# Crop-spraying drone, 50 L

**Who and why**
- For contract sprayers and farms whose fields are too wet, steep or tall for a tractor.
- We build it; dealers sell, train and repair. Blades, motors and spray heads must change with hand tools.

**What it is**
- A battery-powered, multi-rotor drone that carries and spreads liquid crop treatments.

**Work targets**
- 50 L of liquid per flight.
- Empty mass with batteries: 46 kg.
- Full tank emptied in 3 minutes or less.
- 5 minutes of flight from a full-tank take-off, with a fifth of the charge left.
- Droplet size set from the remote control, separately from the flow.
- Wettable powders as well as clear liquids.
- Holds its height over the crop and detects obstacles ahead.

**Handling**
- Ready to fly within 3.2 m by 3.2 m.
- Travels on a trailer bed 1.5 m wide; one person readies it without tools.
- Two people lift it; each lifting point holds 500 N.
- Fills from 20 L cans without a funnel.
- Nothing but the landing gear lower than 60 mm above flat ground.

**Strength and surroundings**
- The airframe stands 1,800 N of total rotor lift, for gusts and hard pull-ups.
- Up to 40 °C, full sun, crop chemicals, daily hosing down.

**Must fit**
- 48 V battery system, to suit the dealers' chargers. Batteries swap without tools.

**Volume and cost**
- 4,000 a year.
- Factory cost below $4,500 without batteries. Tooling has to pay back at this volume.

The designer's answer:

## What 50 litres asks of the rotors

The liquid weighs 490 N. My part-by-part estimate of the empty aircraft is 53 kg, above the 46 kg target, so I size for 103 kg, or 1,010 N. The 1,800 N lift case is 1.8 times that.

Hover power falls as rotor area grows, so the 3.2 m square decides the layout.

| Choice | Option | At the brief's limits | Result |
|---|---|---|---|
| Rotors | Six in a ring | 1.04 m rotors at most with 74 mm gaps, 5.1 m² | Loses: 9% more hover power than my four, and two more arms |
| | Four in a square | 1.56 m rotors at most; drawn at 1.40 m, 6.1 m² | Chosen |
| Transport | Arms fold down | Arm end 630 mm from an axis 575 mm above ground | Loses: hits the ground |
| | Arms fold sideways | About 1.25 m wide | Chosen |
| Droplets | Pressure nozzles | Droplet size follows flow | Loses |
| | Spinning discs | Speed sets size, pumps set flow | Chosen |
| Pumps | Impeller | Powder reaches seals and impeller | Loses |
| | Peristaltic | Liquid touches only the hose and its elbows | Chosen |
| Tank | Blow moulded | Dearer tool | Loses on cost at 4,000 a year |
| | Rotationally moulded | Cheap tool, slow cycle | Chosen |

Four rotors have a price: if one motor stops, the aircraft comes down. So the flight controller holds it inside a set boundary, farther from people and roads than a fall can carry it. That distance has to be worked out, from the greatest height and speed, the wind and the push of the three rotors left.

## Four rotors in 2.87 m

The motors stand at ±735 mm. A blade tip runs 698 mm from its shaft, so neighbouring discs miss by 1,470 − 1,396 = 74 mm.

Each rotor lifts 253 N in loaded hover. Ideal power is 253^1.5 / √(2 × 1.2 × 1.53) = 2.1 kW; at 75% efficiency that is 2.8 kW, or 17 N m at 1,560 rpm.

| Axis | Needs | Has |
|---|---|---|
| Rotor | 17 N m in hover | 18 N m rated, 30 peak, direct drive |
| Spray disc | 0.183 kg/s × 1,675 rad/s × (0.031 m)² = 0.295 N m | 0.3 N m rated |
| Pump | 0.38 N m at 1 bar, plus hose squeeze | 1 N m rated |
| Radar swing | 0.02 N m out of balance | 1 N m rated |

At peak torque a rotor gives about 253 × 30/17 = 446 N, 1.8 times its hover share. The shaft runs in two 6003 bearings, whose static rating of about 3 kN is well above 450 N.

The hub see-saws ±14° on an 8 mm pin, so uneven lift tilts the propeller instead of bending its roots. The motor is canted 4.5° outward to keep a tilted blade off the arm's fold lock.

## Blades that are moulded, not laid up

Cost points to glass-filled nylon. A blade of about 300 g, centred 308 mm out, pulls 0.3 × 0.308 × 225² = 4.7 kN at 2,150 rpm. Its M8 bolt, in double shear, sees 4,700 / (2 × 36.6) = 64 MPa.

The root stays as deep as the 12 mm eye and thins gradually, without a step. Flutes along the pull core it from above, because a solid root cools slowly and forms voids. The underside, which lift stretches, stays smooth.

## An arm that folds and still carries 250 N m

Lift of 450 N at 550 mm gives 248 N m at the fold. The arm swings on a 12 mm pin beside the tube. Its machined band closes into a half-round cradle 55 mm from the pin, which takes about 248 / 0.055 = 4.5 kN. A gate closes the other side, a lever hooks it shut and a sprung pin locks the lever.

The rear fold axis leans 15°, so the rear arms pass over the front ones. Rear arms fold first, front arms outside them.

Arm tubes are aluminium, 50 mm across with a 1.8 mm wall. The stubs between frame and fold have a 2 mm wall. The worst section is in the rear ones, at the rivet holes by the frame: 450 N at 797 mm makes 359 N m, and the tube alone would see 118 MPa, less than half the yield of 6061-T6. Carbon tubes and stubs of the same sections would save only about 1 kg over four arms, so I keep aluminium for cost.

## Liquid low, batteries above it

Two side beams and three cross beams form the frame. The packs lie in its rear bay and plug in from above; one turning latch holds both. The tank hangs below: a deep keel with a sump, and wings resting on the leg braces. Two 152 mm filler necks stand out on the wings, clear of the frame.

Each pump moves 113 mm² × 210 mm = 24 mL a turn, or 13 L/min at 550 rpm before the rollers' share is taken off. I count on 11 L/min. The discs hang under the rear rotors and fold along the arms.

## Making 4,000 a year

| Pieces | Material | Process and what it asks |
|---|---|---|
| Frame beams, rails | 6061-T6 | Extruded, sawn, drilled: constant section |
| Arm roots, motor mounts | 6061-T6 | Forged with 3° draft, then machined |
| Hinge halves, gates | 7075-T6 | The same |
| Arm tubes, stubs | 6061-T6 | Sawn, drilled, bonded and riveted |
| Motor bases and bells, controller lids | A380 | Die-cast; bearing seats turned |
| Hub plates | 7075-T6 | Stamped |
| Blades, lances, pump housings | PA6-GF30 | Injection moulded: even walls |
| Belly tray | PA6-GF30 V0 | Injection moulded |
| Outer covers | ASA | Injection moulded; stands sunlight |
| Tank | HDPE | Rotationally moulded: large radii, welded fittings |
| Legs, braces | 6061-T6 | Bent soft, then aged |
| Pump bracket, nose shelf | 5052-H32 | Laser-cut and bent |
| Spray discs | Acetal | Injection moulded |

Motor stators and magnet rings, bearings, packs, radars, pump motors and disc motors are bought.

## Wires and hoses through the fold

An AWG8 pair carries about 65 A to each speed controller through the side beam and arm tube, with slack at the fold. Command wires run beside it. The rear arms also carry a 10 mm spray hose and the disc motor's lead. The speed controllers' supply and phase leads end in ring lugs, so a dealer needs no soldering iron.

## Assembly and repair

1. Bolt the arm roots to the side beams, then join these with the cross beams.
2. Fit sockets, bus bars, belly tray and nose.
3. Bond the stubs and hinge halves, build each outer arm aside and pin it on.
4. Fit lances and controller saddles, then draw in leads and hoses.
5. Bolt on the spray module, built aside with legs, tank and pumps.
6. Fit controller boards, lids and covers, then packs and propellers.

Blades, motors and spray heads come off with screws. The lance's lower cover opens with the lance in place.

## Check against the brief

The model below doesn't have the deeper blade eyes, and the hubs to suit, that I ask for at the end. They hold up its release, and so do two things still to be worked out: the distance for the flight boundary, and the heat of the rear-arm leads and rotor motors.

- **50 L:** the tank is drawn for it; to be tested by filling.
- **46 kg empty:** missed; about 53 kg estimated, to be weighed. Carbon tubes and stubs would save 1 kg and packs a quarter smaller about 3 kg, with no flight time to spare. Question to the buyer: may it weigh 53 kg, plus what deeper blade eyes and hubs add?
- **Tank empty in 3 minutes:** 50 / 22 = 2.3 minutes; pump flow to be tested.
- **5 minutes of flight:** four controllers at 65 A and 28 A for the rest make 13.8 kW at 48 V; 1.92 kWh × 0.8 / 13.8 kW = 6.7 minutes, spraying at full weight throughout; to be tested.
- **Droplet size, powders:** layout provides both; to be tested. At full flow and speed the disc motor has under 2% of its rated torque to spare. Emptying in 3 minutes needs only 50 / 3 / 2 = 8.3 L/min a disc, or 0.22 N m, so the spray controller must cap the flow at top speed; that cap is still to be set.
- **Height and obstacles:** a terrain radar and a forward radar swinging ±45°; to be tested.
- **3.2 m square:** met, 2.87 m.
- **1.5 m bed:** width met, about 1.25 m. Nothing on the aircraft catches the folded arms, so a webbing strap with a hand buckle must come with it and go round all four; it isn't in the model yet.
- **One person, no tools:** met for folds, locks and lances.
- **Two people, 500 N per lifting point:** one handle on each side; strength to be tested.
- **Filling from cans:** met, 152 mm necks, 140 mm inside their strainers.
- **60 mm clearance:** 72 mm under the suction filter with the tank empty; sag of tank and legs under 50 L to be tested.
- **1,800 N lift:** missed at the blade eyes, which see 42 × 450 / 253 = 75 MPa against the 40 MPa I allow. The tubes reach about 118 MPa; hinge and lock to be load-tested.
- **40 °C, sun, chemicals, hosing:** to be tested. Rear-arm leads are the hot spot: I estimate 55 A without end in that bundle, against 65 A with a full tank. With 11 L sprayed, half a minute at full flow, it is down to 65 × (92 / 103)^1.5 = 55 A, and it goes on falling. A flight that keeps its tank full stays at 65 A, and without spraying it can last 1.92 kWh × 0.8 / 12.5 kW = 7.4 minutes, so the leads' heat over that time has to be worked out before release, then tested. The rotor motors' rating is only 18 / 17 = 1.06 times their estimated hover torque, and heavier blades and hubs will eat into that; their heat at 40 °C needs the same.
- **48 V, tool-free swap:** swap met: the packs plug in, under one latch turned by hand. They are 13S and charge to 54.6 V. Question to the buyer: do the dealers' chargers give that, and fit the packs' plug?
- **Hand-tool repair:** met, though a new disc motor's lead has to be drawn through the arm.
- **Cost, tooling payback:** not costed; both have to be worked out before tools are ordered. Aluminium arms, moulded blades and the rotationally moulded tank serve it.

The blades are the main risk. I estimate 42 MPa locally at the bolt bore in loaded hover and 80 MPa at peak speed, against 40 MPa assumed for wet nylon in fatigue. They need spin and start-stop tests to set a service life before anyone flies them. Ahead of those tests, the eye needs more than 80 / 40 = 2 times its 12 mm depth along the bolt; how much more has to be worked out. Blade and hub get heavier, and the hub must sit higher to clear the motor. The speed controller's board also needs a shaker test.

design.py (build123d, millimetres) builds the pieces and their assembly, and ends with product, the parts list, where each made piece names the folder of its shop programs. Its other words: bodies: what moves as one, the first standing still; joins: how the copies of a body hold; joints: a tree, each at 0 in the pose drawn; flexible: thin and springy; stops: copies that meet at the end of a range; followers: pushed along until they touch; springs: their two ends; order: each copy with the way it comes from, and how far; show: about six seconds of the product at work; set: formed after fitting; tube: a soft hose that may be pinched shut; carries: the load of its use; yearly: how many are made in a year; spec: the ratings, loads, sizes and flows of such a product; drives: what moves each axis; tools: tool points with their payload; balances: it walks, flies, swims or balances; harnesses: wires and cables with their ends, holds and runs, cut to length. Part 1 of 5:

FILE: design.py
"""Four-rotor crop-spraying drone with folding arms and a 50 L tank. The nose points to -y."""
import functools
import math

from build123d import *


# ---- Layout
ARM_Z = 575
MOTOR_XY = 735
FRONT_SWEEP, REAR_SWEEP = 40, 50
FOLD_LENGTH = 550
REAR_FOLD_LEAN = 15  # lifts the folded rear arm over the front one
FRONT_FOLD, REAR_FOLD = 114, 156  # the rear arms fold first, the front ones outside them
FRONT_STOW, REAR_STOW = 15, -8  # folded blades, off their arm
MOULD_DRAFT, DIE_DRAFT, FORGE_DRAFT = 1, 1.5, 3
SHUT_OFF_DRAFT = 3  # at notches, where the two halves of a tool shut on each other
GATE_TAB = 1.2  # covers are fed through a tab, which keeps the gate's scar off their gaskets
CLEAR = {3: 3.4, 4: 4.5, 5: 5.5, 6: 6.6, 8: 9}
RIVET_NUT = {4: (6, 6, 11), 5: (7, 6.5, 12), 6: (9, 8, 14.5)}  # countersunk: hole, start and end of the thread
PILOT, PAN_CLEAR = 2.8, 3.9  # for 3.5 tapping screws
X, Y, Z = Vector(1, 0, 0), Vector(0, 1, 0), Vector(0, 0, 1)


def mirrored(*spots):
    """Each place, and its twin on the other side of the middle."""
    return [(s * spot[0], *spot[1:]) for spot in spots for s in (1, -1)]


def hole(at, along, d, depth, **more):
    """A drilled hole; tap, ream and countersink name its finish, thread the length that is tapped."""
    return dict(at=tuple(at), along=tuple(along), d=d, depth=depth, **more)


def nut_hole(at, along, size):
    return hole(at, along, RIVET_NUT[size][0], 7, countersink=RIVET_NUT[size][0] + 2)


# ---- Arm fold: x along the arm from the pin, +y the side it folds to
TUBE_D, TUBE_WALL, STUB_WALL = 50, 1.8, 2
SOCKET_BORE, SOCKET_R, CABLE_BORE = 50.2, 28.5, 44
HINGE_MOUTH, HINGE_SEAT, FIXED_END, MOVING_END = 8, 14, 62, 86
PIN_Y, PIN_D, KNUCKLE_R, KNUCKLE_HALF, EAR_IN, EAR_OUT = 38, 12, 12, 20.9, 22, 35
BUSH_D, BUSH_FLANGE = 14, 1
EAR_FLOOR = 18
CRADLE_R, LATCH_X, LATCH_HALF, TONGUE_HALF, FORK_HALF = 33.5, 55, 13, 6, 6.5
CATCH_Y, CATCH_Z, LATCH_PIN, FORK_FLOOR, FORK_TOP = -7, 43, 6, 35.5, 50
GATE_BORE, GATE_D, LINER_BACK, LINER_SQUEEZE = 64, 75, 1.5, 0.8
BAND_X, BAND_D, SETTER_Y = 41, 56.9, 42  # the milled band that lies in the cradle, and the seat of the set screw's nut
FORK_END, HOOK_FLAT, SAFETY_Y, SAFETY_D, SAFETY_PULL = -23.5, 4, -16, 3, 5  # a sprung pin locks the closed hook
LEVER_PIN = (22, 42)
LEVER_SLOT, LEVER_SLOT_TOP = (10, 31), 49.5
LEVER_LIFT, GATE_OPEN = 22, 170
SPRING_Y, SPRING_D, SPRING_SEATS, SPRING_POCKET = 37, 7, (22, 43), 7.5
SPRING_WIRE, SPRING_FREE = 0.9, 26
FIXED_RIVET_X, MOVING_RIVET_X, RIVET_HOLE, RIVET_GRIP = -44, 76, 4.9, 5.6
FIXED_HINGE_HOLES = ([hole((FIXED_RIVET_X, 0, s * SOCKET_R), -s * Z, RIVET_HOLE, 7) for s in (1, -1)]
                     + [hole((LATCH_X + LATCH_HALF + 0.5, SAFETY_Y, s * CATCH_Z), -X, 6, 13, tap=6, pitch=0.75, thread=10) for s in (1, -1)])
MOVING_HINGE_HOLES = [hole((MOVING_RIVET_X, 0, s * SOCKET_R), -s * Z, RIVET_HOLE, 7) for s in (1, -1)]
GATE_HOLES = [hole((TONGUE_HALF, *at), -X, LATCH_PIN + 0.1, 16, ream=True) for at in (LEVER_PIN, (CATCH_Y, -CATCH_Z))] + [hole((0, SETTER_Y, 0), -Y, 8, 18, tap=8, thread=13)]
LEVER_HOLES = [hole((LATCH_HALF, *LEVER_PIN), -X, LATCH_PIN - 0.02, 2 * LATCH_HALF + 4, ream=True), hole((TONGUE_HALF - 0.5, SAFETY_Y, CATCH_Z), -X, SAFETY_D + 0.5, 14)]

# ---- Arm end: x outward from the motor's axis, z up from the tube's
MOUNT_R, MOUNT_BORE, MOUNT_MOUTH, MOUNT_END, TUBE_END = 29, 50.1, -46, 36, 28
NECK_HALF, NECK_WIDE, NECK_TOP, NECK_STEP, NECK_PLAY = 27, 16, 62, 33, 0.03
PANEL_Y, KEY_X, KEY_HOLE, RELIEF_TOP = 30.5, 16, 5.1, -15  # two screws key the mount to its tube; a cross slit frees the clamp from the end wall
MOTOR_BOLTS, MOTOR_PIN, NECK_POCKET = [(-18, 47), (18, 47)], (6, 40), (-23, 23, -11, 11)
MOTOR_CANT, MOTOR_MIDDLE = 4.5, 95  # keeps a teetering blade off the fold lock
CANT = Pos(0, 0, MOTOR_MIDDLE) * Rot(0, MOTOR_CANT, 0) * Pos(0, 0, -MOTOR_MIDDLE)
LUG_HALF, LUG_WIDE, LUG_LOW, SLIT = 27, 13.25, -46, 2
CLAMP_BOLTS = [(-17, -37), (17, -37)]
DROP_HOLE, ESC_HOLE = 18, 25
BUMPER_END, BUMPER_WALL, BUMPER_SCREW_Z, BUMPER_RAKE = 80, 2.5, (-18, 20), 6
MOUNT_HOLES = [hole((CANT * Pos(x, NECK_WIDE, z)).position, -Y, MOTOR_PIN[0], 36, ream=True) for x, z in MOTOR_BOLTS] + [hole((x, LUG_WIDE, z), -Y, CLEAR[6], 30) for x, z in CLAMP_BOLTS]
MOUNT_TAPS = [hole((MOUNT_END, 0, z), -X, 4, 13, tap=4, thread=10) for z in BUMPER_SCREW_Z] + [hole((KEY_X, s * PANEL_Y, 0), -s * Y, 5, 12, tap=5, thread=8) for s in (1, -1)]

# ---- Motor 136 x 27
MOTOR_R, BASE_R, BASE_LOW, BASE_TOP, BASE_RIM = 73, 72, 66, 69, 74
BASE_EAR_LOW, BASE_EAR_OUT = 36, 21
HUB_D, HUB_TOP, LIP_BORE = 44, 110, 31
SHAFT_D, BEARING_D, BEARING_W, BEARING_Z = 17, 35, 10, (76, 96)  # bearing 6003
BEARING_SEAT = 34.98  # N7
CIRCLIP_Z, CIRCLIP_GROOVE, CIRCLIP_WIDTH = 106, 37, 1.6  # DIN 472 35 x 1.5
STATOR_R, STATOR_LOW, STATOR_TOP, SLOTS, MAGNETS = 68, 80, 107, 36, 42
STATOR_SCREWS = [(sx * 28, sy * 28) for sx in (1, -1) for sy in (1, -1)]
RING_LOW, RING_TOP, RING_BORE, RING_SEAT = 75.5, 112, 142, 141.95
BELL_TOP, BELL_WALL, BELL_SPIGOT, BELL_VENTS = 122, 3, 108, 30
SHAFT_HEAD, SHAFT_TOP, SHAFT_LOW, SHAFT_PRESS = 24, 125, 76.5, 17.04
PHASE_X = -56
BASE_HOLES = [hole((x, BASE_EAR_OUT, z), -Y, MOTOR_PIN[0], 2 * BASE_EAR_OUT + 4, ream=True) for x, z in MOTOR_BOLTS]
INNER_SPACER, OUTER_SPACER, END_WASHER = (17.1, 22, 10), (31, 34.8, 10), (8.4, 22, 2.5)

# ---- Propeller: z from the teeter pin
TEETER_Z, TEETER, TEETER_PIN, TEETER_BUSH = 155, 14, 8, 10
YOKE_HALF, YOKE_IN, YOKE_OUT, YOKE_FLOOR, YOKE_EYE = 22, 18.6, 25, 128, 11
YOKE_SCREWS = [(sx * 15, sy * 11.5) for sx in (1, -1) for sy in (1, -1)]
BLOCK_HALF, BLOCK_WIDE, HUB_GAP, HUB_PLATE, HUB_WIDTH = 20, 17.5, 14, 4, 35
HUB_SCREW_X, BLADE_X, BLADE_EYE, BLADE_ROOT, SLEEVE_D = 13, 52, 44, 12, 12
BUFFER_X, BUFFER_D, BUFFER_STEM, BUFFER_HIGH = 31, 10, 6, 13.7  # they take the last 1.5 degrees before the stop lugs
STOP_LUG = (24, 30, 12.5, 17.5)
# station, chord, thickness, pitch, rise, sweep, camber in percent: 250 N of thrust at 1550 rpm and 17 N m
BLADE_ROWS = [(0, BLADE_EYE, BLADE_ROOT + 0.5, 0, 0, 0, 0), (28, 42.5, BLADE_ROOT - 0.1, 0, 0, -0.9, 0), (39, 45, 11.3, 1.4, -0.1, -1.4, 0.6), (50, 52, 9.9, 4.8, -0.3, -2.2, 1.5),
              (60, 61, 8.4, 9, -0.5, -3, 2), (93, 89, 6.4, 17.5, -2, -8, 4), (132, 105, 6.4, 19, -2, -12, 5), (176, 105, 6.3, 18, 0, -12, 5),
              (225, 99, 6.2, 16.5, 2.5, -11, 5), (280, 93, 5.9, 14.5, 5.5, -9.5, 5), (340, 85, 5.5, 13, 8.5, -8, 5), (460, 68, 5, 10.5, 14.5, -6, 5), (560, 52, 4, 8.5, 19, -6, 5),
              (620, 38, 3.2, 7.5, 21, -9, 5), (646, 22, 2.4, 7.5, 22, -14, 4)]
BLADE_EDGE, BLADE_FOLD = 1.2, (-113, 117)
SHANK_FULL = (1, 1, 0.8, 0.4, 0.15)  # the first rows are the shank, which starts as deep as the eye and turns from a bar (1) into an aerofoil (0)
SHANK_FLAT = BLADE_ROWS[1][0] - 1  # the washers' flat seats have run out by here
# station, middle, spacing, floor, radius of the inner three and of the outer two: flutes core the shank from above, along its pull, and run out in the blade
FLUTE_ROWS = [(4, 0, 6.8, 3.2, 1, 2.3), (16, -0.5, 7.1, 3.8, 1, 1), (31, -1.1, 7.1, 3.9, 1, 1), (40, -1.6, 7.7, 3.7, 1.2, 1.3), (50, -1.7, 8.5, 3.4, 1.4, 1.7), (63, -1.7, 8.8, 3.4, 1.6, 1.8),
              (80, -1.7, 8.8, 3.5, 1.6, 1.8), (110, -1.7, 8.8, 7.5, 1.6, 1.8)]
FLUTE_STARTS, FLUTE_DRAFT = (-3, 7.5, 11.5, 7.5, -3), 1.5
HEEL_POCKETS, HEEL_PITCH, HEEL_POCKET = 5, 27, (13, 16.5, 1.6)  # fan out behind the sleeve: from, to, radius
BLADE_SLEEVE, THRUST_WASHER = (8.2, SLEEVE_D, HUB_GAP - 0.5), (12.4, 34, 1)  # the sleeve is short, so that the lock nut sets the friction

# ---- Speed controller
ESC_X, ESC_START, ESC_END, ESC_WIDTH, ESC_WALL = -183, -65, 91, 74, 2.4
ESC_DECK, ESC_GASKET, ESC_ROOF, ESC_FINS = 28.8, 2, 58, 66
ESC_RIM = ESC_DECK + ESC_GASKET
FIN_FIELD, FIN_SIDE, FIN_PITCH = (-44, 59), 3.4, (7, 6.6)
FIN_DRAINS = (-20, 50)  # slots that empty the fins' tray
SADDLE_GAP, SLEEVE_FLANGE, SLEEVE_RIBS, SLEEVE_WINDOW = 0.05, 4, (-43, 85), (-22, 58, -22, 22)
SLEEVE_LAND = -15  # blunts the window's long edges
ESC_SCREWS = [(x, s * 32) for x in (-34, 72) for s in (1, -1)]
ESC_SIDE_SCREWS, ESC_SIDE_Z, ESC_SIDE = (-52, 18), 17, 37.3
# the board lies on the saddle's posts, and the lid comes down on its transistors last
ESC_BOARD, ESC_BOARD_Z, ESC_BOARD_T, BOARD_T, BOARD_CORNER = (-61.5, 86.5, -33, 33), 42.4, 2, 1.6, 3
ESC_BOARD_SCREWS, ESC_BOARD_RESTS = [(x, s * 23.5) for x in (-55.5, 81.5) for s in (1, -1)], [(47.5, y) for y in (-22, 0, 22)]
ESC_LEDGE, ESC_LEDGES = (44, 1.8), [(18, s * 28.8) for s in (1, -1)]  # carry the board's long edges between its screws
ESC_ENTRY, ESC_SOCKET, PHASE_PADS, PHASE_PITCH, SUPPLY_PITCH = -40, (-19, 14), 72, 13, 12
PHASE_TERMINAL, SUPPLY_TERMINAL, TERMINAL_SHANK = (10, 2, 7), (9, 8, 10), 7  # flange, its height, length; length, depth, height
PHASE_AT = [(PHASE_PADS, k * PHASE_PITCH) for k in (-1, 0, 1)]
SUPPLY_AT = [(ESC_ENTRY - s * SUPPLY_PITCH / 2, -s * 3) for s in (1, -1)]
PHASE_Z, PHASE_LEAD, GROMMET_HALF, GROMMET_TOP, GROMMET_T = 50.2, 7.6, 21, 55.4, 4
FET_PAD, FET_HIGH, FET_PAD_T = (17, 54, -32, 32), 2.3, 0.5
ESC_CEILING = ESC_BOARD_Z + ESC_BOARD_T + FET_HIGH + FET_PAD_T
GASKET_T, GASKET_STOP = 3, 7.4  # collars hold the foam gaskets at a third of squeeze

# ---- Lance: z up from its pivot
LANCE_Z, LANCE_LEAN, LANCE_FOLD = -75, 7, 97
HANGER_T, HANGER_R, TRUNNION_D, PEG_R, PEG_D = 3, 27, 26, 20, 4
PEG_START, PEG_ARC = 300, 25  # the stop lug
EYE_R, EYE_HALF, LANCE_WALL, ROD_R, POD_R = 25, 11.8, 2.5, 16, 25.5
POD_CONE, POD_TOP, POD_LOW = -120, -190, -268
POD_CORNER = 0.9  # as round as the motor's edges allow
LANCE_BANDS, LANCE_SEAM = (-92, -108), 0.2
DISC_MOTOR_D, DISC_MOTOR_TOP, DISC_SHAFT, DISC_D, DISC_Z = 44, -198, 5, 62, -281
FEED_X, FEED_D, FEED_BORE, FEED_TOP, NOZZLE = -12, 9, 6, -186, (13, 22, 25)  # the ring outlet: core, bore, outside
RIB_T, DISC_MOTOR_KEY, DISC_FLAT, DISC_HUB, DISC_COLLAR = 2.4, (13, 16), 2, 8, 10
FRICTION_RING = (TRUNNION_D + 0.4, 35.5, 2)
LANCE_SCREWS = [(20, -55), (21.5, -128), (29.5, -228)]
SHELL_EAR, COVER_EAR = 9, 4
LANCE_EARS = [(s * x, z) for x, z in LANCE_SCREWS for s in (1, -1)]

# ---- Centre frame: z from the arms' axis
BEAM_IN, BEAM_W, BEAM_H, BEAM_WALL, CROSS_WALL = 146, 25, 75, 2.5, 1.8
BEAM_OUT, BEAM_X, BEAM_TOP = BEAM_IN + BEAM_W, BEAM_IN + BEAM_W / 2, BEAM_H / 2
FRONT_ROOT_Y = -MOTOR_XY + (MOTOR_XY - BEAM_OUT) * math.tan(math.radians(FRONT_SWEEP))
REAR_ROOT_Y = MOTOR_XY - (MOTOR_XY - BEAM_OUT) * math.tan(math.radians(REAR_SWEEP))
ROOT_NEAR, ROOT_FAR, BOLT_Z, ROOT_FLANGE, ROOT_SPOT = -40, 56, 27, 12, 9
ROOT_SEAT, ROOT_END, ROOT_RIVET, ROOT_AERIAL, ROOT_WAY, ROOT_COLLAR = 34, 96, 80, 23, 42, 66
ROOT_DOWELS, DOWEL, HOSE_HOLE = (-42, ROOT_FAR), (8, 10), 17
FRONT_BEAM_Y, MID_BEAM_Y, REAR_BEAM_Y = FRONT_ROOT_Y - ROOT_NEAR, -105.5, 244.5
BEAM_FRONT, BEAM_REAR = -332, REAR_BEAM_Y + BEAM_W / 2
BEAM_FACE = FRONT_BEAM_Y - BEAM_W / 2
INNER_WINDOWS, WINDOW_HALF = [(-205, -122)], 20
OUTER_WINDOWS = [(FRONT_ROOT_Y - 27, FRONT_ROOT_Y + 31), (REAR_ROOT_Y - 34, REAR_ROOT_Y + 32)]
PORT_D, PORT_BOSS = 5, 10
RAIL_X, POST_D = 70, 20
TRAY_FLOOR, TRAY_WALL, TRAY_SCREWS = -81, 2.5, mirrored((BEAM_X, -185), (BEAM_X, -20), (BEAM_X, 200))
TRAY_HOLE, CLIP_POSTS, CLIP_Z, CLIP_REACH, CLIP_BORE, CLIP_TURN = (34, -127), mirrored((132, -164)), -8, 14, 13, 22
DECK_TOP, DECK_HUMP, DECK_WALL, DECK_SCREWS = 50, 30, 2.5, mirrored((122, FRONT_BEAM_Y), (122, MID_BEAM_Y))
DECK_PLAN, DECK_SEAL = (BEAM_IN + 3.2, BEAM_FACE + 1.5, MID_BEAM_Y + BEAM_W / 2 - 1), 2  # half width, front, rear; its rim lies on a gasket on all four beams
DECK_GATE = (8, 1.5)
MAST_AT, MAST_D, MAST_HIGH, MAST_THREAD = mirrored((102, -192)), 24, 105, 16
HANDLE_X, HANDLE_HALF, HANDLE_FEET, HANDLE_TOP, HANDLE_FOOT = 160.5, 10, (-184, 72), 135, 4
HANDLE_HOLES = [hole((0, y, BEAM_TOP + HANDLE_FOOT), -Z, CLEAR[6], 9) for y in HANDLE_FEET]
HANDLE_DIMPLE = hole((0, HANDLE_FEET[1] - 14.3, 85), -Y, 6, 2.2)
TAIL_SCREWS, TAIL_DEPTH = mirrored((50, 12), (50, -12)), 8

# ---- Supply: the packs lie in the bay
PACK_X, PACK_W, PACK_L, PACK_H, PACK_CASE, PACK_FRONT = 72, 138, 320, 190, 142, -91
PACK_LATCH_T, DETENT_X, DETENT_BALL, DETENT_RISE = 4.4, 14, 3.5, 1
SOCKET_W, SOCKET_DEEP, SOCKET_HALF, POLE_Z, POLE_D, POLE_FLAT, SOCKET_SCREW = 60, 24, 21, 11, 14, 4, 22
SOCKET_BOLTS = mirrored((PACK_X - SOCKET_SCREW, 0), (PACK_X + SOCKET_SCREW, 0))
BAR_SIZE, BAR_T, LUG_T, BAR_STUDS = (164, 16), 5, 1, (-54, -32, 10, 32, 54)
BARS = {"plus": (-134, POLE_Z + POLE_FLAT), "minus": (-158, POLE_FLAT - POLE_Z)}  # y and underside: they lie in steps, so that every screw faces up
FUSE_REACH, FUSE_HIGH = 22, 14
BAR_HOLES = [hole((x, 0, BAR_T), -Z, 5, 10, tap=5, thread=7) for x in BAR_STUDS] + [hole(at, -Z, 6.4, 9) for at in mirrored((PACK_X, 0, BAR_T))]
POWER_BOARD, POWER_BOARD_Y, POWER_SCREWS, BOSS_HIGH = (140, 66), -170, mirrored((65, 28), (65, -28)), 9
MODULE_AT, MODULE_SIZE, MODULE_EAR = (97, -163), (46, 56, 18), 34
RADIO_SOCKETS, RECEIVER_SOCKETS = [(-12, y) for y in (-20, -7, 6, 19)], [(12, -12), (12, 12)]
RADIO_PORTS, RECEIVER_PORTS = [(8, -18), (8, 0)], [(-8, -18)]
# sockets of the boards: place, type and nets
POWER_SOCKETS = {"supply": (0, -14, "XT60", "GND +48V"), "spray": (19, -13, "Micro-Fit 4", "SPRAY_48V GND SPRAY_H SPRAY_L"),
                 "flight": (-17, -27, "PH 7", "NOSE_12V GND CANH CANL SPRAY_H SPRAY_L VOLTS"), "motors": (17, -27, "PH 8", "FLIGHT_12V GND MOTOR_H MOTOR_L PWM1 PWM2 PWM3 PWM4"),
                 "radio": (42, -27, "PH 4", "RADIO_12V GND CANH CANL"), "receiver": (-42, -27, "PH 4", "GNSS_12V GND CANH CANL"),
                 "left disc": (36, -8, "Mini-Fit 4", "LEFT_48V GND SPRAY_H SPRAY_L"), "right disc": (-36, -8, "Mini-Fit 4", "RIGHT_48V GND SPRAY_H SPRAY_L"),
                 **{name: (x, y, "GH 4", f"MOTOR_H MOTOR_L GND PWM{k}") for k, (name, x, y) in enumerate((("front left", 58, -19), ("front right", -58, -19), ("rear left", 58, -10), ("rear right", -58, -10)), 1)}}

# ---- Nose
RADAR_Y, RADAR_Z, RADAR_HALF, RADAR_SWING = -405, -10, 92, 45
CHEEK_X, CHEEK_T, CHEEK_HALF, CHEEK_FOOT, CHEEK_BEND = 96, 3, 30, 36, 4
CHEEK_NOSE, CHEEK_EYE, CHEEK_BOLT_X, CHEEK_BOLT_Z = -34, (58, 14), 122, 8
CHEEK_BOLTS = mirrored((CHEEK_BOLT_X, RADAR_Z + CHEEK_BOLT_Z), (CHEEK_BOLT_X, RADAR_Z - CHEEK_BOLT_Z))
RADAR_PIVOT, RADAR_BUSH, EYE_HOLE = 10, 12, 13
SERVO_SCREWS, COVER_SCREWS, COVER_GRIP = [(0, 14), (0, -14)], [(-26, 0), (52, 0)], 12
SHELF_T, SHELF_FRONT, SHELF_BOLTS = 3, -346, mirrored((40, FRONT_BEAM_Y))
TUB_HALF, TUB_REAR, TUB_TOP, NOSE_WALL = 71, -236, 44, 2.5
TUB_SCREWS, NOSE_HOLE, NOSE_WAY = mirrored((52, -328), (20, -250)), (0, -328), 24
FLIGHT_BOARD, FLIGHT_BOARD_Y, FLIGHT_SCREWS = (124, 68), -277, mirrored((57, 29), (57, -29))
FLIGHT_SOCKETS = {"flight": (-16, -7, *POWER_SOCKETS["flight"][2:]), "motors": (16, -7, *POWER_SOCKETS["motors"][2:]),
                  "radar": (28, -22, "PH 4", "NOSE_12V GND CANH CANL"), "servo": (-28, -22, "PH 3", "NOSE_12V GND PULSE"), "terrain": (0, -22, "PH 4", "NOSE_12V GND CANH CANL")}
DAMPER_D, DAMPER_HIGH, DAMPER_SEAT, DAMPER_WALL = 8, 5, 6, 2  # the board floats on them at about 100 Hz sideways, over the blades' 72 Hz
TERRAIN_Y, TERRAIN_EAR, TONGUE_Y, TONGUE_DROP, SHELF_BEND = -392, 44, -350, 27, 4  # the shelf's tongue holds the terrain radar ahead of the tank
TERRAIN_SCREWS, TONGUE_SIDE, TONGUE_TIP = mirrored((TERRAIN_EAR, TERRAIN_Y)), TERRAIN_EAR + 8, TERRAIN_Y - 12
HOOD_SCREWS, HOOD_SEAL, HOOD_GATE = mirrored((78, -262), (78, -325)), 2, (3.2, 1.1)
CAMERA_Y, CAMERA_SCREWS = -372, mirrored((9, -366))
# height over the rim, half width, front, rear, front corner
HOOD_ROWS = [(0, 89, -386, -235, 52), (12, 87, -383, -237, 51), (25, 81, -373, -241, 48), (35, 69, -353, -248, 42), (42, 48, -322, -258, 28)]

# ---- Spray module: z from the ground
LEG_D, LEG_WALL, LEG_BEND, HOOP_HALF, HOOP_Z = 28, 2, 62, 125, 446
LEG_SPLAY, LEG_RAKE, LEG_LENGTH = 18, 18, 480.7
HOOP_Y = (FRONT_BEAM_Y, 165)
BRACE_D, BRACE_WALL, BRACE_BEND, BRACE_Z, BRACE_END, BRACE_BOLTS = 22, 1.5, 50, 232, 380, (315, 362)
CROSS_Y, CROSS_D, CROSS_FLAT = 138, 22, 26
RAIL_W, RAIL_H, RAIL_WALL, RAIL_Z, RAIL_CHAMFER = 25, 18, 1.5, 468, 0.5
SADDLE_HALF, SADDLE_WIDE = 10, 16.8  # the hoops are bolted across their neutral axis
RAIL_SLEEVE = (7, 10, RAIL_H - RAIL_WALL)
POST_LENGTH = ARM_Z - BEAM_TOP - RAIL_Z - RAIL_H
FOOT_WALL, FOOT_SOLE, FOOT_HIGH = 3, 6, 40
TANK_R, TANK_WALL, TANK_PARTING, WING_TOP, TANK_ROOF, SUMP_Z = 22, 3, 318, 440, 463, 100
PAD_D, PAD_T, PAD_SPIGOT, PAD_DEEP, INSERT = 24, 5, 14, 10, (6, 8)  # blind bosses, spin-welded: no screw hole passes the tank's wall
# corners of the tank's lobes on the +x side, TANK_R inside the skin; the wings' floors lie on the two braces, which carry the tank
WING = [(150, -156, 318), (396, -119, 318), (452, -64, 318), (452, 34, 318), (396, 89, 318), (150, 98, 318),
        (150, -146, 418), (394, -115, 418), (448, -62, 418), (448, 32, 418), (394, 85, 418), (150, 94, 418), (150, -153, 265), (225, -130, 265), (225, 84, 265), (150, 94, 265)]
KEEL = [(58, -298, 318), (101, -238, 318), (101, 90, 318), (55, -293, 405), (90, -236, 405), (90, 86, 405),
        (56, -295, 222), (50, -280, 184), (30, -235, 122), (30, -170, 122), (72, 86, 240), (98, -236, 270)]
BROW = [(48, -289, 390), (80, -232, 390), (42, -283, 430), (53, -269, 430)]
GUSSET = [(84, -208, 268), (148, -148, 268), (80, -192, 395), (148, -140, 395)]
CROWN = [(205, -140, 405), (205, 84, 405), (165, -118, 441), (165, 64, 441)]
TANK_SCREWS, LEVEL_AT, SUMP_Y = mirrored((RAIL_X, -105), (RAIL_X, 45)), (0, -60), -202
FILLER_AT, FILLER_HOLE, FILLER_BORE, FILLER_THREAD, FILLER_PITCH, FILLER_HIGH = mirrored((361, -15)), 158, 152, 162, 3, 30
CAP_D, CAP_HIGH, CAP_SKIRT, CAP_SEAL = 188, 27, 22, (140, 160, 2)
VENT_STEM, VENT_D, VENT_AT = 4, 3, 6.5
CAP_SPRUE = 15.5  # on a lug beside the breather
FILLER_PILOT, FILLER_RUN_OUT, CAP_RUN_OUT, STRAINER_DEEP, STRAINER_LEDGE = (158, 4), 9, 5, 50, 4
VALVE_X, VALVE_BACK, VALVE_SCREWS, VALVE_INLET, VALVE_OUTLET = 34, 28, mirrored((20, 0)), (0, 58, 13), (0, 26, 42)
OUTLET_HOLE, OUTLET_THREAD, OUTLET_FLANGE, FILTER_STEM = 36, 27, 50, 48

# ---- Pumps: z outward from the bracket, y up
PUMP_X, PUMP_Y, PUMP_Z, BRACKET_T, BRACKET_BEND = 50, 190, 315, 2, 3
BRACKET_Y = HOOP_Y[1] - LEG_D / 2 - BRACKET_T
CROSS_Z = BRACE_Z + BRACE_D / 2 + BRACE_WALL
BRACKET_BOLTS = mirrored((28, HOOP_Z), (28, CROSS_Z))
TRACK_R, PUMP_WALL, PUMP_DEEP, PUMP_TOP = 42, 3, 34, 48
SUCTION_HOSE, SPRAY_HOSE = 14, 10
TAIL_BORE = {SUCTION_HOSE: 7.8, SPRAY_HOSE: 6.4}  # in the hose tails, under their cap nuts
PUMP_TUBE, PUMP_BORE, PUMP_MID = 17, 12, 19
PORT_X, ELBOW_OUT, ELBOW_TAIL = TRACK_R - PUMP_TUBE / 2, 12, 24
ROLLER, ROLLER_R, ROLLER_PIN, CARRIER_ARM, CARRIER_T, CARRIER_Z = (10, 22, 21.6), 27, 6, 14, 2, (6, 30)
ROLLER_BEARING, ROLLER_SEAT = (6, 13, 5), (12.95, 5.3)  # bearing 686, two to a roller
PUMP_SHAFT, PUMP_FLAT, PUMP_PILOT = 8, 3, 16
PUMP_MOTOR_SCREWS = mirrored((13, 13), (13, -13))
PUMP_COVER_SCREWS = mirrored((35, -35), (49, 30))
SPRAY_BOARD, SPRAY_Z, SPRAY_SCREWS, SPRAY_STANDOFF, SPRAY_DEEP = (76, 54), 390, mirrored((33, 22), (33, -22)), 5, 17
SPRAY_WALL, SPRAY_SEAL, PANEL_THREAD, PANEL_OUT = 2, 2, 16, 9  # M12 sockets to IEC 61076-2, each kind with its own coding
SPRAY_GATE_Y, SPRAY_GATE = SPRAY_BOARD[1] / 2 + 2 + SPRAY_WALL, (5, 1.5)
SPRAY_SOCKETS = {"supply": (-13, 14, "Supply socket", POWER_SOCKETS["spray"][3]), "level": (13, 14, "Sensor socket", "+12V GND LEVEL"),
                 "left": (-13, -14, "Pump socket", "SPRAY_48V GND LEFT_SPEED LEFT_HALL"), "right": (13, -14, "Pump socket", "SPRAY_48V GND RIGHT_SPEED RIGHT_HALL")}

# ---- The four corners: side, end, heading of the first blade, teeter, lag of each blade
CORNERS = {"front left": (1, -1, 59, 12.5, (11, -6)), "front right": (-1, -1, -24, 3.5, (2, -3)), "rear left": (1, 1, -121, 10.5, (-2, 2)), "rear right": (-1, 1, -55, 10.5, (0, 0))}
SIDES = {"left": 1, "right": -1}


# ================================================================ sketches and features
PLANES, AXES = {"x": Plane.YZ, "y": Plane.XZ, "z": Plane.XY}, {"x": X, "y": Y, "z": Z}
CUT, KEEP = Mode.SUBTRACT, Mode.INTERSECT


def tan(degrees):
    return math.tan(math.radians(degrees))


def polar(r, degrees, about=(0, 0)):
    return about[0] + r * math.cos(math.radians(degrees)), about[1] + r * math.sin(math.radians(degrees))


def rect(u0, u1, v0, v1, r=0, at=((0, 0),)):
    with BuildSketch() as sketch:
        with Locations(*at), Locations(((u0 + u1) / 2, (v0 + v1) / 2)):
            if r:
                RectangleRounded(abs(u1 - u0), abs(v1 - v0), r)
            else:
                Rectangle(abs(u1 - u0), abs(v1 - v0))
    return sketch.sketch


def plate(length, width, r=0, at=((0, 0),)):
    return rect(-length / 2, length / 2, -width / 2, width / 2, r, at)


def disc(d, at=((0, 0),), bore=0):
    with BuildSketch() as sketch:
        with Locations(*at):
            Circle(d / 2)
            if bore:
                Circle(bore / 2, mode=CUT)
    return sketch.sketch


def diamond(side, at):
    return plate(side, side, at=[Pos(*spot) * Rot(0, 0, 45) for spot in at])


def outline(points, r=0):
    """A polygon; a third number rounds that corner, r all the others."""
    if sum(a[0] * b[1] - a[1] * b[0] for a, b in zip(points, points[1:] + points[:1])) < 0:
        points = points[::-1]
    with BuildSketch() as sketch:
        Polygon(*[p[:2] for p in points], align=None)
        for p in points:
            if radius := p[2] if len(p) > 2 else r:
                fillet(sketch.vertices().sort_by_distance((*p[:2], 0))[0], radius)
    return sketch.sketch


def around(count, start=0):
    return [Rot(0, 0, start + k * 360 / count) for k in range(count)]


def pad(axis, sketch, start, end, draft=0, mode=Mode.ADD):
    """Extrudes a sketch along an axis, narrowing by the draft. Its coordinates are y, z across x; x, z across y; x, y across z."""
    faces = [Pos(AXES[axis] * start) * (PLANES[axis] * face) for face in sketch.faces()]
    return extrude(faces, abs(end - start), dir=AXES[axis] * math.copysign(1, end - start), taper=draft, mode=mode)


def twin(axis, sketch, half, draft=0, mode=Mode.ADD):
    """The same to both sides of the parting plane."""
    with BuildPart(mode=Mode.PRIVATE) as both:
        pad(axis, sketch, 0, half, draft)
        pad(axis, sketch, 0, -half, draft)
    add(both.part, mode=mode)


def pocket(axis, sketch, start, end, draft, r):
    """Cuts as pad does, and rounds the floor into the walls."""
    with BuildPart(mode=Mode.PRIVATE) as room:
        pad(axis, sketch, start, end, draft)
        fillet(edges_at(room, axis, end), r)
    add(room.part, mode=CUT)


def gate_tab(y, rim, width, high):
    """At the foot of a cover's wall that looks along +y."""
    pad("z", plate(width + 1, 2 * GATE_TAB, at=[(0, y)]), rim, rim + high, SHUT_OFF_DRAFT)


def edges_at(body, axis, place):
    """The edges that lie in a plane across an axis."""
    return body.edges().filter_by(lambda edge: all(abs((edge @ t).dot(AXES[axis]) - place) < 0.001 for t in (0, 0.4, 1)))


def inside_corners(body):
    """The edges at which two faces meet in a sharp hollow corner."""
    normals = {}
    for face in body.faces():
        for edge in face.edges():
            normals.setdefault(edge, []).append(face.normal_at(edge @ 0.5))
    pairs = [(edge, *pair) for edge, pair in normals.items() if len(pair) == 2]
    return ShapeList(edge for edge, a, b in pairs if a.get_angle(b) > 10 and body.solid().is_inside(edge @ 0.5 + (a - b).normalized() * 0.05))


def turned(profile, axis="z", mode=Mode.ADD, arc=360):
    """Revolves points (radius, place along the axis)."""
    plane = Plane.XZ if axis == "z" else Plane((0, 0, 0), x_dir=Y, z_dir=-Z)
    return revolve(plane * outline(profile).face(), Axis.Z if axis == "z" else Axis.X, arc, mode=mode)


def drill(holes):
    sizes = lambda h: (h["d"], h["depth"], h.get("countersink", 0))
    for d, depth, sink in sorted(set(map(sizes, holes))):
        mouth = [(sink / 2 + 2, -2), (d / 2, (sink - d) / 2)] if sink else [(d / 2, -2)]
        with BuildPart(mode=Mode.PRIVATE) as tool:
            turned([(0, -2), *mouth, (d / 2, depth - 0.3 * d), (0, depth)])
        with Locations(*[Plane(h["at"], z_dir=h["along"]) for h in holes if sizes(h) == (d, depth, sink)]):
            add(tool.part, mode=CUT)


def make_ring(bore, d, height):
    with BuildPart() as ring:
        pad("z", disc(d, bore=bore), 0, height)
    return ring.part


def make_board(size, screws, d=3.2):
    with BuildPart() as board:
        pad("z", plate(*size, BOARD_CORNER), 0, BOARD_T)
        pad("z", disc(d, screws), 0, BOARD_T, mode=CUT)
    return board.part


# ================================================================ arm fold
def tube_seat(way, mouth):
    """The bonded seat of a 50 mm tube, with its lead-in, shoulder and cable way."""
    r = SOCKET_BORE / 2
    turned([(0, 0), (CABLE_BORE / 2, 0), (CABLE_BORE / 2, way * HINGE_SEAT), (r, way * HINGE_SEAT), (r, way * (mouth - 1.6)), (r + 1.5, way * (mouth + 1)), (0, way * (mouth + 1))], "x", CUT)


def make_fixed_hinge(machined=True):
    end = LATCH_X + LATCH_HALF + 2.5
    with BuildPart() as hinge:
        turned([(0, -70), (SOCKET_R - 1, -70), (SOCKET_R, -52), (SOCKET_R, -30), (CRADLE_R, -16), (CRADLE_R, 80), (0, 80)], "x")
        twin("z", outline([(-FIXED_END, -45), (end, -45), (end, 1.3), (-HINGE_MOUTH + 2, 1.3, 3), (-HINGE_MOUTH + 2, 45), (-FIXED_END, 45)]), 40, FORGE_DRAFT, KEEP)
        twin("z", outline([(-34, -10, 5), (3, -10, 5), (13.5, PIN_Y + 12, 11), (-9, PIN_Y + 12, 11), (-34, 10, 10)]), EAR_OUT, FORGE_DRAFT)
        twin("z", rect(2 * LATCH_X - end, end, FORK_END, 1.3, 4), FORK_TOP, FORGE_DRAFT)
        if machined:
            tube_seat(-1, FIXED_END)
            pad("x", disc(2 * SOCKET_R), -HINGE_MOUTH, end, mode=CUT)
            pad("y", rect(-40, 20, -EAR_IN, EAR_IN), SOCKET_R + 0.2, 55, mode=CUT)
            pad("y", rect(-KNUCKLE_R - 1, 30, -EAR_IN, EAR_IN, 5), EAR_FLOOR, 55, mode=CUT)
            for s in (1, -1):
                pad("y", rect(LATCH_X - FORK_HALF, LATCH_X + FORK_HALF, s * FORK_FLOOR, s * 60), FORK_END - 1, 5, mode=CUT)
            pad("x", disc(LATCH_PIN - 0.02, [(CATCH_Y, CATCH_Z), (CATCH_Y, -CATCH_Z)]), 36, end, mode=CUT)
            twin("z", disc(PIN_D, [(0, PIN_Y)]), EAR_OUT, mode=CUT)
            drill(FIXED_HINGE_HOLES)
    return hinge.part


def make_moving_hinge(machined=True):
    with BuildPart() as hinge:
        turned([(0, 0), (SOCKET_R - 0.5, 0), (SOCKET_R - 0.5, BAND_X), (SOCKET_R + 0.8, BAND_X + 3), (SOCKET_R + 0.8, MOVING_END + 5), (0, MOVING_END + 5)], "x")
        twin("z", rect(HINGE_MOUTH, MOVING_END, -40, 40), 40, FORGE_DRAFT, KEEP)
        twin("z", disc(2 * KNUCKLE_R, [(0, PIN_Y)]), KNUCKLE_HALF + 1.2 * (not machined), FORGE_DRAFT)
        twin("z", outline([polar(KNUCKLE_R - 0.3, 240, (0, PIN_Y)), (11, 17, 2), (36, 17, 2), (34, 26, 6), polar(KNUCKLE_R - 0.3, 62, (0, PIN_Y)), (-4, PIN_Y + 2)]), KNUCKLE_HALF - 0.8, FORGE_DRAFT)
        if machined:
            tube_seat(1, MOVING_END)
            pad("x", disc(BAND_D + 10, bore=BAND_D), BAND_X, MOVING_END, mode=CUT)
            twin("z", disc(BUSH_D, [(0, PIN_Y)]), KNUCKLE_HALF, mode=CUT)
            drill(MOVING_HINGE_HOLES)
    return hinge.part


def make_gate(machined=True):
    py, pz = LEVER_PIN
    with BuildPart() as gate:
        twin("x", disc(GATE_D), LATCH_HALF, FORGE_DRAFT)
        twin("x", rect(3, 60, -50, 50), LATCH_HALF, FORGE_DRAFT, KEEP)
        twin("x", outline([(CATCH_Y - 6.5, -CATCH_Z + 6.5, 6.3), (CATCH_Y - 6.5, -CATCH_Z - 6.5, 6.3), (4, -CATCH_Z - 6.5, 12), (26, -23), (18, -20), (6, -31), (4, -CATCH_Z + 6.5)]), TONGUE_HALF, FORGE_DRAFT)
        twin("x", outline([(py - 6.5, 22), (py + 6.5, 12), (py + 6.5, pz + 6.5, 6.3), (py - 6.5, pz + 6.5, 6.3)]), TONGUE_HALF, FORGE_DRAFT)
        twin("x", outline([(24, 0), (34, 0), (SPRING_Y + 6.5, 16, 4), (SPRING_Y + 6.5, SPRING_SEATS[0] + 3, 2), (24, SPRING_SEATS[0] + 3)]), TONGUE_HALF, FORGE_DRAFT)
        twin("x", rect(33, SETTER_Y + 1.5, -8, 8, 2), 8, FORGE_DRAFT)
        twin("x", disc(GATE_BORE), LATCH_HALF, -FORGE_DRAFT, CUT)
        if machined:
            pad("y", disc(24), SETTER_Y, SETTER_Y + 3, mode=CUT)
            pad("z", disc(SPRING_POCKET, [(0, SPRING_Y)]), SPRING_SEATS[0], 30, mode=CUT)
            drill(GATE_HOLES)
    return gate.part


def make_gate_liner():
    """The ribs of two pads press the arm into its cradle with about 500 N; the set screw between them is run in until it touches, and is the solid stop"""
    back = GATE_BORE / 2 - LINER_BACK
    with BuildPart() as liner:
        twin("x", disc(GATE_BORE, bore=2 * back), LATCH_HALF - 2)
        twin("x", rect(10, 40, 5.5, 40), LATCH_HALF, mode=KEEP)
        twin("x", rect(SOCKET_R - LINER_SQUEEZE, back + 1, -1.5, 1.5, 0.8, around(30, 17)[:4]), LATCH_HALF - 2)
    return liner.part


def make_lever(machined=True):
    py, pz = LEVER_PIN
    hook, seat = CATCH_Y - LATCH_PIN / 2 - 0.02, CATCH_Z + LATCH_PIN / 2
    with BuildPart() as lever:
        twin("x", outline([(43.5, 40, 2), (43.5, 50, 3), (30, 56, 10), (-28, 56, 25), (-74, 17, 2), (-71, 12.5, 2), (-26, 50.5, 12), (py - 9, 50.5, 3), (py - 7, pz - 7, 6), (py + 6, pz - 7, 5), (py + 9, 40, 2)]), LATCH_HALF, FORGE_DRAFT)
        twin("x", outline([(-27, 52), (-20, 36.5, 2), (hook - 2, 36.5, 2), (hook, CATCH_Z - HOOK_FLAT), (hook, seat), (0, seat, 2), (6, 52)]), TONGUE_HALF - 0.5, FORGE_DRAFT)
        if machined:
            pad("z", rect(-FORK_HALF, FORK_HALF, *LEVER_SLOT, 2), 30, LEVER_SLOT_TOP, mode=CUT)
            pad("z", disc(SPRING_POCKET, [(0, SPRING_Y)]), 30, SPRING_SEATS[1], mode=CUT)
            drill(LEVER_HOLES)
    return lever.part


# ================================================================ arm end
def make_motor_mount(machined=True):
    with BuildPart() as mount:
        turned([(0, MOUNT_MOUTH - 4), (MOUNT_R - 1.5, MOUNT_MOUTH - 4), (MOUNT_R, MOUNT_MOUTH + 12), (MOUNT_R, MOUNT_END + 6), (0, MOUNT_END + 6)], "x")
        twin("y", rect(MOUNT_MOUTH, MOUNT_END + 2, -40, 40), 40, FORGE_DRAFT, KEEP)
        twin("y", outline([(-42, 12), (NECK_HALF, 12), (NECK_HALF, NECK_TOP, 6), (-NECK_HALF, NECK_TOP, 6), (-NECK_HALF, 36, 10)]), NECK_WIDE + 0.8, FORGE_DRAFT)
        twin("y", rect(-LUG_HALF, LUG_HALF, LUG_LOW, -10, 8), LUG_WIDE, FORGE_DRAFT)
        for s in (1, -1):
            pad("y", rect(-30, 28, -14, 14, 8), s * (MOUNT_R - 4.5), s * PANEL_Y, 35)
        if machined:
            r = MOUNT_BORE / 2
            turned([(0, TUBE_END), (r, TUBE_END), (r, MOUNT_MOUTH + 1.6), (r + 1.5, MOUNT_MOUTH - 1), (0, MOUNT_MOUTH - 1)], "x", CUT)
            pad("x", disc(80), MOUNT_END, MOUNT_END + 5, mode=CUT)
            pad("z", disc(DROP_HOLE), LUG_LOW, 0, mode=CUT)
            pad("z", rect(*NECK_POCKET, 6), MOUNT_R, NECK_TOP, mode=CUT)
            pad("z", plate(120, SLIT), LUG_LOW, -22, mode=CUT)
            pad("x", rect(-40, 40, LUG_LOW - 1, RELIEF_TOP), TUBE_END - SLIT, TUBE_END, mode=CUT)
            for s in (1, -1):
                pad("y", rect(-50, 50, NECK_STEP, NECK_TOP + 1), s * (NECK_WIDE - NECK_PLAY), s * (NECK_WIDE + 2), mode=CUT)
            drill(MOUNT_HOLES + MOUNT_TAPS)
    return mount.part


def make_bumper():
    w, mouth, floor, tip = BUMPER_WALL, MOUNT_END, BUMPER_END - 14, BUMPER_END + 6
    end = Plane((BUMPER_END, 0, 0), z_dir=X.rotate(Axis.Y, BUMPER_RAKE))
    with BuildPart() as bumper:
        pad("x", rect(-30, 30, -41, 45, 14), mouth, tip, 3)
        split(bisect_by=end, keep=Keep.BOTTOM)
        fillet(bumper.faces().sort_by(Axis.X)[-1].edges(), 7)
        with BuildPart(mode=CUT) as room:
            pad("x", rect(-30 + w, 30 - w, -41 + w, 45 - w, 14 - w), mouth, tip, 3)
            split(bisect_by=end.offset(-w), keep=Keep.BOTTOM)
            fillet(room.faces().sort_by(Axis.X)[-1].edges(), 7 - w)
            pad("x", rect(-16 - w, 16 + w, -28 - w, 31 + w, 7 + w), tip, floor - w, 10, CUT)
        pad("x", rect(-16, 16, -28, 31, 7), tip, floor, 10, CUT)
        wells = [(0, z) for z in BUMPER_SCREW_Z]
        pad("x", disc(14, wells), floor - 1, mouth, MOULD_DRAFT)
        fillet(inside_corners(bumper), w / 2)
        pad("x", disc(9.5, wells), floor, mouth + 3, MOULD_DRAFT, CUT)
        pad("x", disc(CLEAR[4], wells), mouth, floor, mode=CUT)
        pad("x", plate(14, 1.6, at=[(0, 1 + 3.4 * k) for k in range(-3, 4)]), floor - w, floor, mode=CUT)
    return bumper.part

# ================================================================ motor
def make_motor_base(machined=True):
    hub, seat = HUB_D / 2, BEARING_SEAT / 2
    with BuildPart() as base:
        turned([(LIP_BORE / 2 - 0.5, BASE_LOW), (BASE_R - 0.25, BASE_LOW, 3), (BASE_R, BASE_RIM), (BASE_R - 2.5, BASE_RIM), (BASE_R - 2.9, BASE_TOP, 1), (hub + 1, BASE_TOP, 1.5), (hub + 0.3, HUB_TOP),
                (seat - 0.3, HUB_TOP), (seat - 1, BEARING_Z[0] + 0.5), (LIP_BORE / 2 - 0.8, BEARING_Z[0] + 0.5)])
        for s in (1, -1):
            with BuildPart():
                pad("z", rect(-NECK_HALF - 2, NECK_HALF + 2, s * (NECK_WIDE - 0.9), s * (BASE_EAR_OUT + 0.9)), BASE_LOW, BASE_EAR_LOW, 1)
                twin("y", outline([(-NECK_HALF - 1, BASE_LOW), (-NECK_HALF + 2, BASE_EAR_LOW, 8), (NECK_HALF - 2, BASE_EAR_LOW, 8), (NECK_HALF + 1, BASE_LOW)]), 30, mode=KEEP)
        pad("z", rect(hub - 1, BASE_R - 1.5, -1.5, 1.5, at=around(4, 45)), BASE_TOP, BASE_RIM - 0.5, 3)
        pad("z", rect(BASE_R - 3, BASE_R, -12, 12), BASE_RIM, BASE_TOP, 1)  # takes the gate
        pad("z", disc(13, STATOR_SCREWS), BASE_TOP, STATOR_LOW, 2)
        pad("z", disc(CLEAR[5] + 1, STATOR_SCREWS), STATOR_LOW, BASE_LOW, 2, CUT)
        pad("z", rect(-PHASE_X - 12, -PHASE_X + 10.5, -20, 20, 6, around(4)), BASE_TOP, BASE_LOW, 3, CUT)
        if machined:
            pad("z", disc(HUB_D + 6, bore=HUB_D - 0.03), STATOR_LOW + 1, HUB_TOP, mode=CUT)
            turned([(0, BASE_LOW), (LIP_BORE / 2, BASE_LOW), (LIP_BORE / 2, BEARING_Z[0]), (seat, BEARING_Z[0]), (seat, HUB_TOP - 0.5), (seat + 0.5, HUB_TOP), (0, HUB_TOP)], mode=CUT)
            pad("z", disc(CIRCLIP_GROOVE), CIRCLIP_Z, CIRCLIP_Z + CIRCLIP_WIDTH, mode=CUT)
            pad("z", plate(70, 2 * NECK_WIDE), BASE_EAR_LOW, BASE_LOW, mode=CUT)
            pad("z", rect(-35, 35, BASE_EAR_OUT, 30, at=around(2)), BASE_EAR_LOW, BASE_LOW, mode=CUT)
            drill(BASE_HOLES)
    return base.part


def make_bell(machined=True):
    under, spigot = BELL_TOP - BELL_WALL, RING_BORE / 2
    x0, x1, y0, y1 = STOP_LUG
    stop_top = TEETER_Z - (HUB_GAP / 2 + HUB_PLATE) / math.cos(math.radians(TEETER)) - x1 * tan(TEETER)
    with BuildPart() as bell:
        turned([(SHAFT_D / 2 - 0.9, BELL_TOP), (MOTOR_R - 13, BELL_TOP, 4), (MOTOR_R - 0.2, RING_TOP + 2.5), (MOTOR_R, RING_TOP - 0.4), (spigot + 0.6, RING_TOP - 0.4), (spigot + 0.4, BELL_SPIGOT), (spigot - 2, BELL_SPIGOT),
                (spigot - 2.4, RING_TOP + 1.5, 1), (MOTOR_R - 14, under, 2), (14.2, under, 1.5), (13.8, CIRCLIP_Z + 4), (11.2, CIRCLIP_Z + 1), (11.1, CIRCLIP_Z), (SHAFT_D / 2 - 0.4, CIRCLIP_Z)])
        pad("z", rect(12, MOTOR_R - 15, -1.5, 1.5, at=around(6, 90)), under + 0.5, RING_TOP + 1, 3)
        pad("z", rect(spigot - 1.9, spigot - 0.2, -1.05, 1.05, at=around(MAGNETS // 2, 180 / MAGNETS)), BELL_SPIGOT, STATOR_TOP - 2, 2)  # keys between the magnets
        pad("z", disc(12, YOKE_SCREWS), under + 0.5, HUB_TOP + 1.5, 3)
        for s in (1, -1):
            pad("z", rect(x0, x1, s * y0, s * y1, 1, around(2)), stop_top, BELL_TOP, -2)
        pad("z", rect(MOTOR_R - 12, MOTOR_R - 5, -4.6, 4.6, 1.2, around(BELL_VENTS, 6)), BELL_TOP, RING_TOP, 2, CUT)
        pad("z", disc(BUFFER_STEM, [(BUFFER_X, 0), (-BUFFER_X, 0)]), under, BELL_TOP, mode=CUT)
        pad("z", disc(4.4, YOKE_SCREWS), BELL_TOP, HUB_TOP, 2, CUT)
        if machined:
            pad("z", disc(2 * MOTOR_R + 2, bore=RING_SEAT), BELL_SPIGOT, RING_TOP, mode=CUT)
            pad("z", disc(SHAFT_D), CIRCLIP_Z, BELL_TOP, mode=CUT)
            pad("z", disc(6, YOKE_SCREWS), HUB_TOP, BELL_TOP, mode=CUT)
    return bell.part


SHAFT_PROFILE = [(SHAFT_D / 2 - 0.5, SHAFT_LOW), (SHAFT_D / 2, SHAFT_LOW + 1), (SHAFT_D / 2, CIRCLIP_Z + 0.5), (SHAFT_PRESS / 2, CIRCLIP_Z + 1.5), (SHAFT_PRESS / 2, BELL_TOP), (SHAFT_HEAD / 2 - 0.03, BELL_TOP), (SHAFT_HEAD / 2 - 0.03, SHAFT_TOP)]
SHAFT_HOLE = hole((0, 0, SHAFT_LOW), Z, 8, 24, tap=8, thread=18)


def make_shaft():
    with BuildPart() as shaft:
        turned([(0, SHAFT_LOW), *SHAFT_PROFILE, (0, SHAFT_TOP)])
        drill([SHAFT_HOLE])
    return shaft.part


# ================================================================ propeller
YOKE_SECTION = [(s * y, z, r) for s in (1, -1) for y, z, r in [(YOKE_OUT, BELL_TOP, 0.5), (YOKE_OUT, TEETER_Z + YOKE_EYE + 1, 0.5), (YOKE_IN, TEETER_Z + YOKE_EYE + 1, 0.5), (YOKE_IN, YOKE_FLOOR, 1.5)][::s]]
YOKE_SIDE = [(s * x, z, r) for s in (1, -1) for x, z, r in [(YOKE_HALF + 4, BELL_TOP - 1, 0), (8, TEETER_Z + YOKE_EYE, YOKE_EYE)][::s]]


def make_yoke():
    with BuildPart() as yoke:
        twin("x", outline(YOKE_SECTION), YOKE_HALF)
        twin("y", outline(YOKE_SIDE), 30, mode=KEEP)
        twin("y", disc(TEETER_PIN, [(0, TEETER_Z)]), YOKE_OUT, mode=CUT)
        pad("z", disc(SHAFT_HEAD), BELL_TOP, YOKE_FLOOR, mode=CUT)
        pad("z", disc(CLEAR[6], YOKE_SCREWS), BELL_TOP, YOKE_FLOOR, mode=CUT)
    return yoke.part


def make_teeter_block():
    with BuildPart() as block:
        Box(2 * BLOCK_HALF, 2 * BLOCK_WIDE, HUB_GAP)
        twin("y", disc(TEETER_BUSH), BLOCK_WIDE, mode=CUT)
        twin("z", disc(CLEAR[5], [(HUB_SCREW_X, 0), (-HUB_SCREW_X, 0)]), HUB_GAP, mode=CUT)
    return block.part


HUB_PLATE_HOLES = [(d, (s * x, 0)) for d, x in ((8.2, BLADE_X), (CLEAR[5], HUB_SCREW_X)) for s in (1, -1)]
HUB_PLATE_OUTLINE = [(sx * (BLADE_X + 20), sy * HUB_WIDTH / 2, 16) for sx, sy in ((1, 1), (-1, 1), (-1, -1), (1, -1))]


def make_hub_plate():
    with BuildPart() as hub:
        pad("z", outline(HUB_PLATE_OUTLINE), 0, HUB_PLATE)
        for d, at in HUB_PLATE_HOLES:
            pad("z", disc(d, [at]), 0, HUB_PLATE, mode=CUT)
    return hub.part


def blade_point(row, along, high=0.0):
    """A point of a section: along runs from the leading edge (0) to the trailing edge (1)."""
    station, chord, _, pitch, rise, sweep, camber = row
    arch = chord * camber / 100 * 4 * along * (1 - along)
    return Vector(station, sweep, rise) + Vector(0, (0.5 - along) * chord, high + arch).rotate(Axis.X, pitch)


def aerofoil(row):
    """A cambered section with a narrow land at both edges; toward the eye it fills out to a symmetric, rounded bar."""
    full, angles = dict(zip(BLADE_ROWS, SHANK_FULL)).get(row, 0), list(range(0, 181, 15))
    upper, steps = 0.8 - 0.3 * full, [(1 - math.cos(math.radians(a))) / 2 for a in angles]
    swell = lambda u: (1 - full) * 2.6 * math.sqrt(u) * (1 - u) + full * math.sqrt(1 - (2 * u - 1) ** 12)
    sides = [[blade_point(row, u, way * (BLADE_EDGE / 2 + share * (row[2] - BLADE_EDGE) * swell(u))) for u in steps] for way, share in ((1, upper), (-1, 1 - upper))]
    top, low = (Edge.make_spline(side, parameters=angles) for side in sides)
    return Wire([top, Edge.make_line(sides[0][-1], sides[1][-1]), low, Edge.make_line(sides[1][0], sides[0][0])])


@functools.cache
def blade_skin():
    """The straight shank, its flare, and the blade."""
    with BuildPart() as skin:
        for rows in (BLADE_ROWS[:2], BLADE_ROWS[1:5], BLADE_ROWS[4:]):
            add(Solid.make_loft([aerofoil(row) for row in rows]))
    return skin.part


def round_end(section, way=-1):
    """Closes a symmetric section with a half turn, toward -x or +x."""
    middle = section.bounding_box().center()
    return Solid.revolve(section.split(Plane(middle, z_dir=Y)), 180, Axis(middle, -way * Z))


def flute_section(x, y, floor, r):
    """Open upward; its round floor follows the lower skin."""
    low = -BLADE_ROOT / 2 if x < SHANK_FLAT else blade_skin().find_intersection_points(Axis((x, y, -BLADE_EYE), Z))[0][0].Z
    side = polar(r, -FLUTE_DRAFT, (0, r))
    mouth = (side[0] + BLADE_ROOT * tan(FLUTE_DRAFT), side[1] + BLADE_ROOT)
    with BuildSketch(Plane((x, y, low + floor), x_dir=Y, z_dir=X)) as sketch:
        with BuildLine():
            ThreePointArc(side, (0, 0), (-side[0], side[1]))
            Polyline(side, *mirrored(mouth), (-side[0], side[1]))
        make_face()
    return sketch.sketch.face()


@functools.cache
def blade_flutes():
    eye = FLUTE_ROWS[0]
    with BuildPart() as flutes:
        for k, start in enumerate(FLUTE_STARTS, -(len(FLUTE_STARTS) // 2)):
            rows = [(start, *eye[1:]), *(row for row in FLUTE_ROWS if row[0] > start)]
            sections = [flute_section(x, y + k * step, floor, outer if abs(k) > 1 else inner) for x, y, step, floor, inner, outer in rows]
            loft(sections, ruled=True)
            add(round_end(sections[0]))
        near, far, r = HEEL_POCKET
        first, last = (flute_section(-x, 0, eye[3], r) for x in (far, near))
        with BuildPart(mode=Mode.PRIVATE) as heel:
            extrude(first, far - near, dir=X)
            add([round_end(first), round_end(last, 1)])
        with PolarLocations(0, HEEL_POCKETS, -HEEL_PITCH * (HEEL_POCKETS - 1) / 2, HEEL_PITCH * HEEL_POCKETS):
            add(heel.part)
    return flutes.part


@functools.cache
def make_blade_ccw(fluted=True):
    """The eye runs into the shank at its full width and depth."""
    with BuildPart() as blade:
        add(blade_skin())
        add(round_end(Face(aerofoil(BLADE_ROWS[0]))))
        for s in (1, -1):
            pad("z", plate(2 * SHANK_FLAT, 2 * SHANK_FLAT), s * BLADE_ROOT / 2, s * BLADE_ROOT, mode=CUT)
        twin("z", disc(SLEEVE_D + 0.2), BLADE_ROOT / 2, mode=CUT)
        if fluted:
            add(blade_flutes(), mode=CUT)
    return blade.part


def make_blade_cw(fluted=True):
    with BuildPart() as blade:
        mirror(make_blade_ccw(fluted), Plane.XZ)
    return blade.part


# ================================================================ speed controller
def esc_plan(inset=0.0):
    return rect(ESC_START + inset, ESC_END - inset, inset - ESC_WIDTH / 2, ESC_WIDTH / 2 - inset, 9 - inset)


def grommet_notch():
    with BuildPart() as notch:
        pad("z", rect(ESC_END - 7, ESC_END + 5, -GROMMET_HALF, GROMMET_HALF), ESC_RIM, GROMMET_TOP, SHUT_OFF_DRAFT)
    return notch.part


def arm_cradle(side):
    """The half of the arm that lies in the saddle (1) or the sleeve (-1), with leaning ends."""
    with BuildPart() as cradle:
        pad("x", disc(TUBE_D), ESC_START - 3, ESC_END + 3)
        pad("z", rect(ESC_START - 2, ESC_END + 2, -TUBE_D, TUBE_D), 0, side * TUBE_D, SHUT_OFF_DRAFT, KEEP)
    return cradle.part
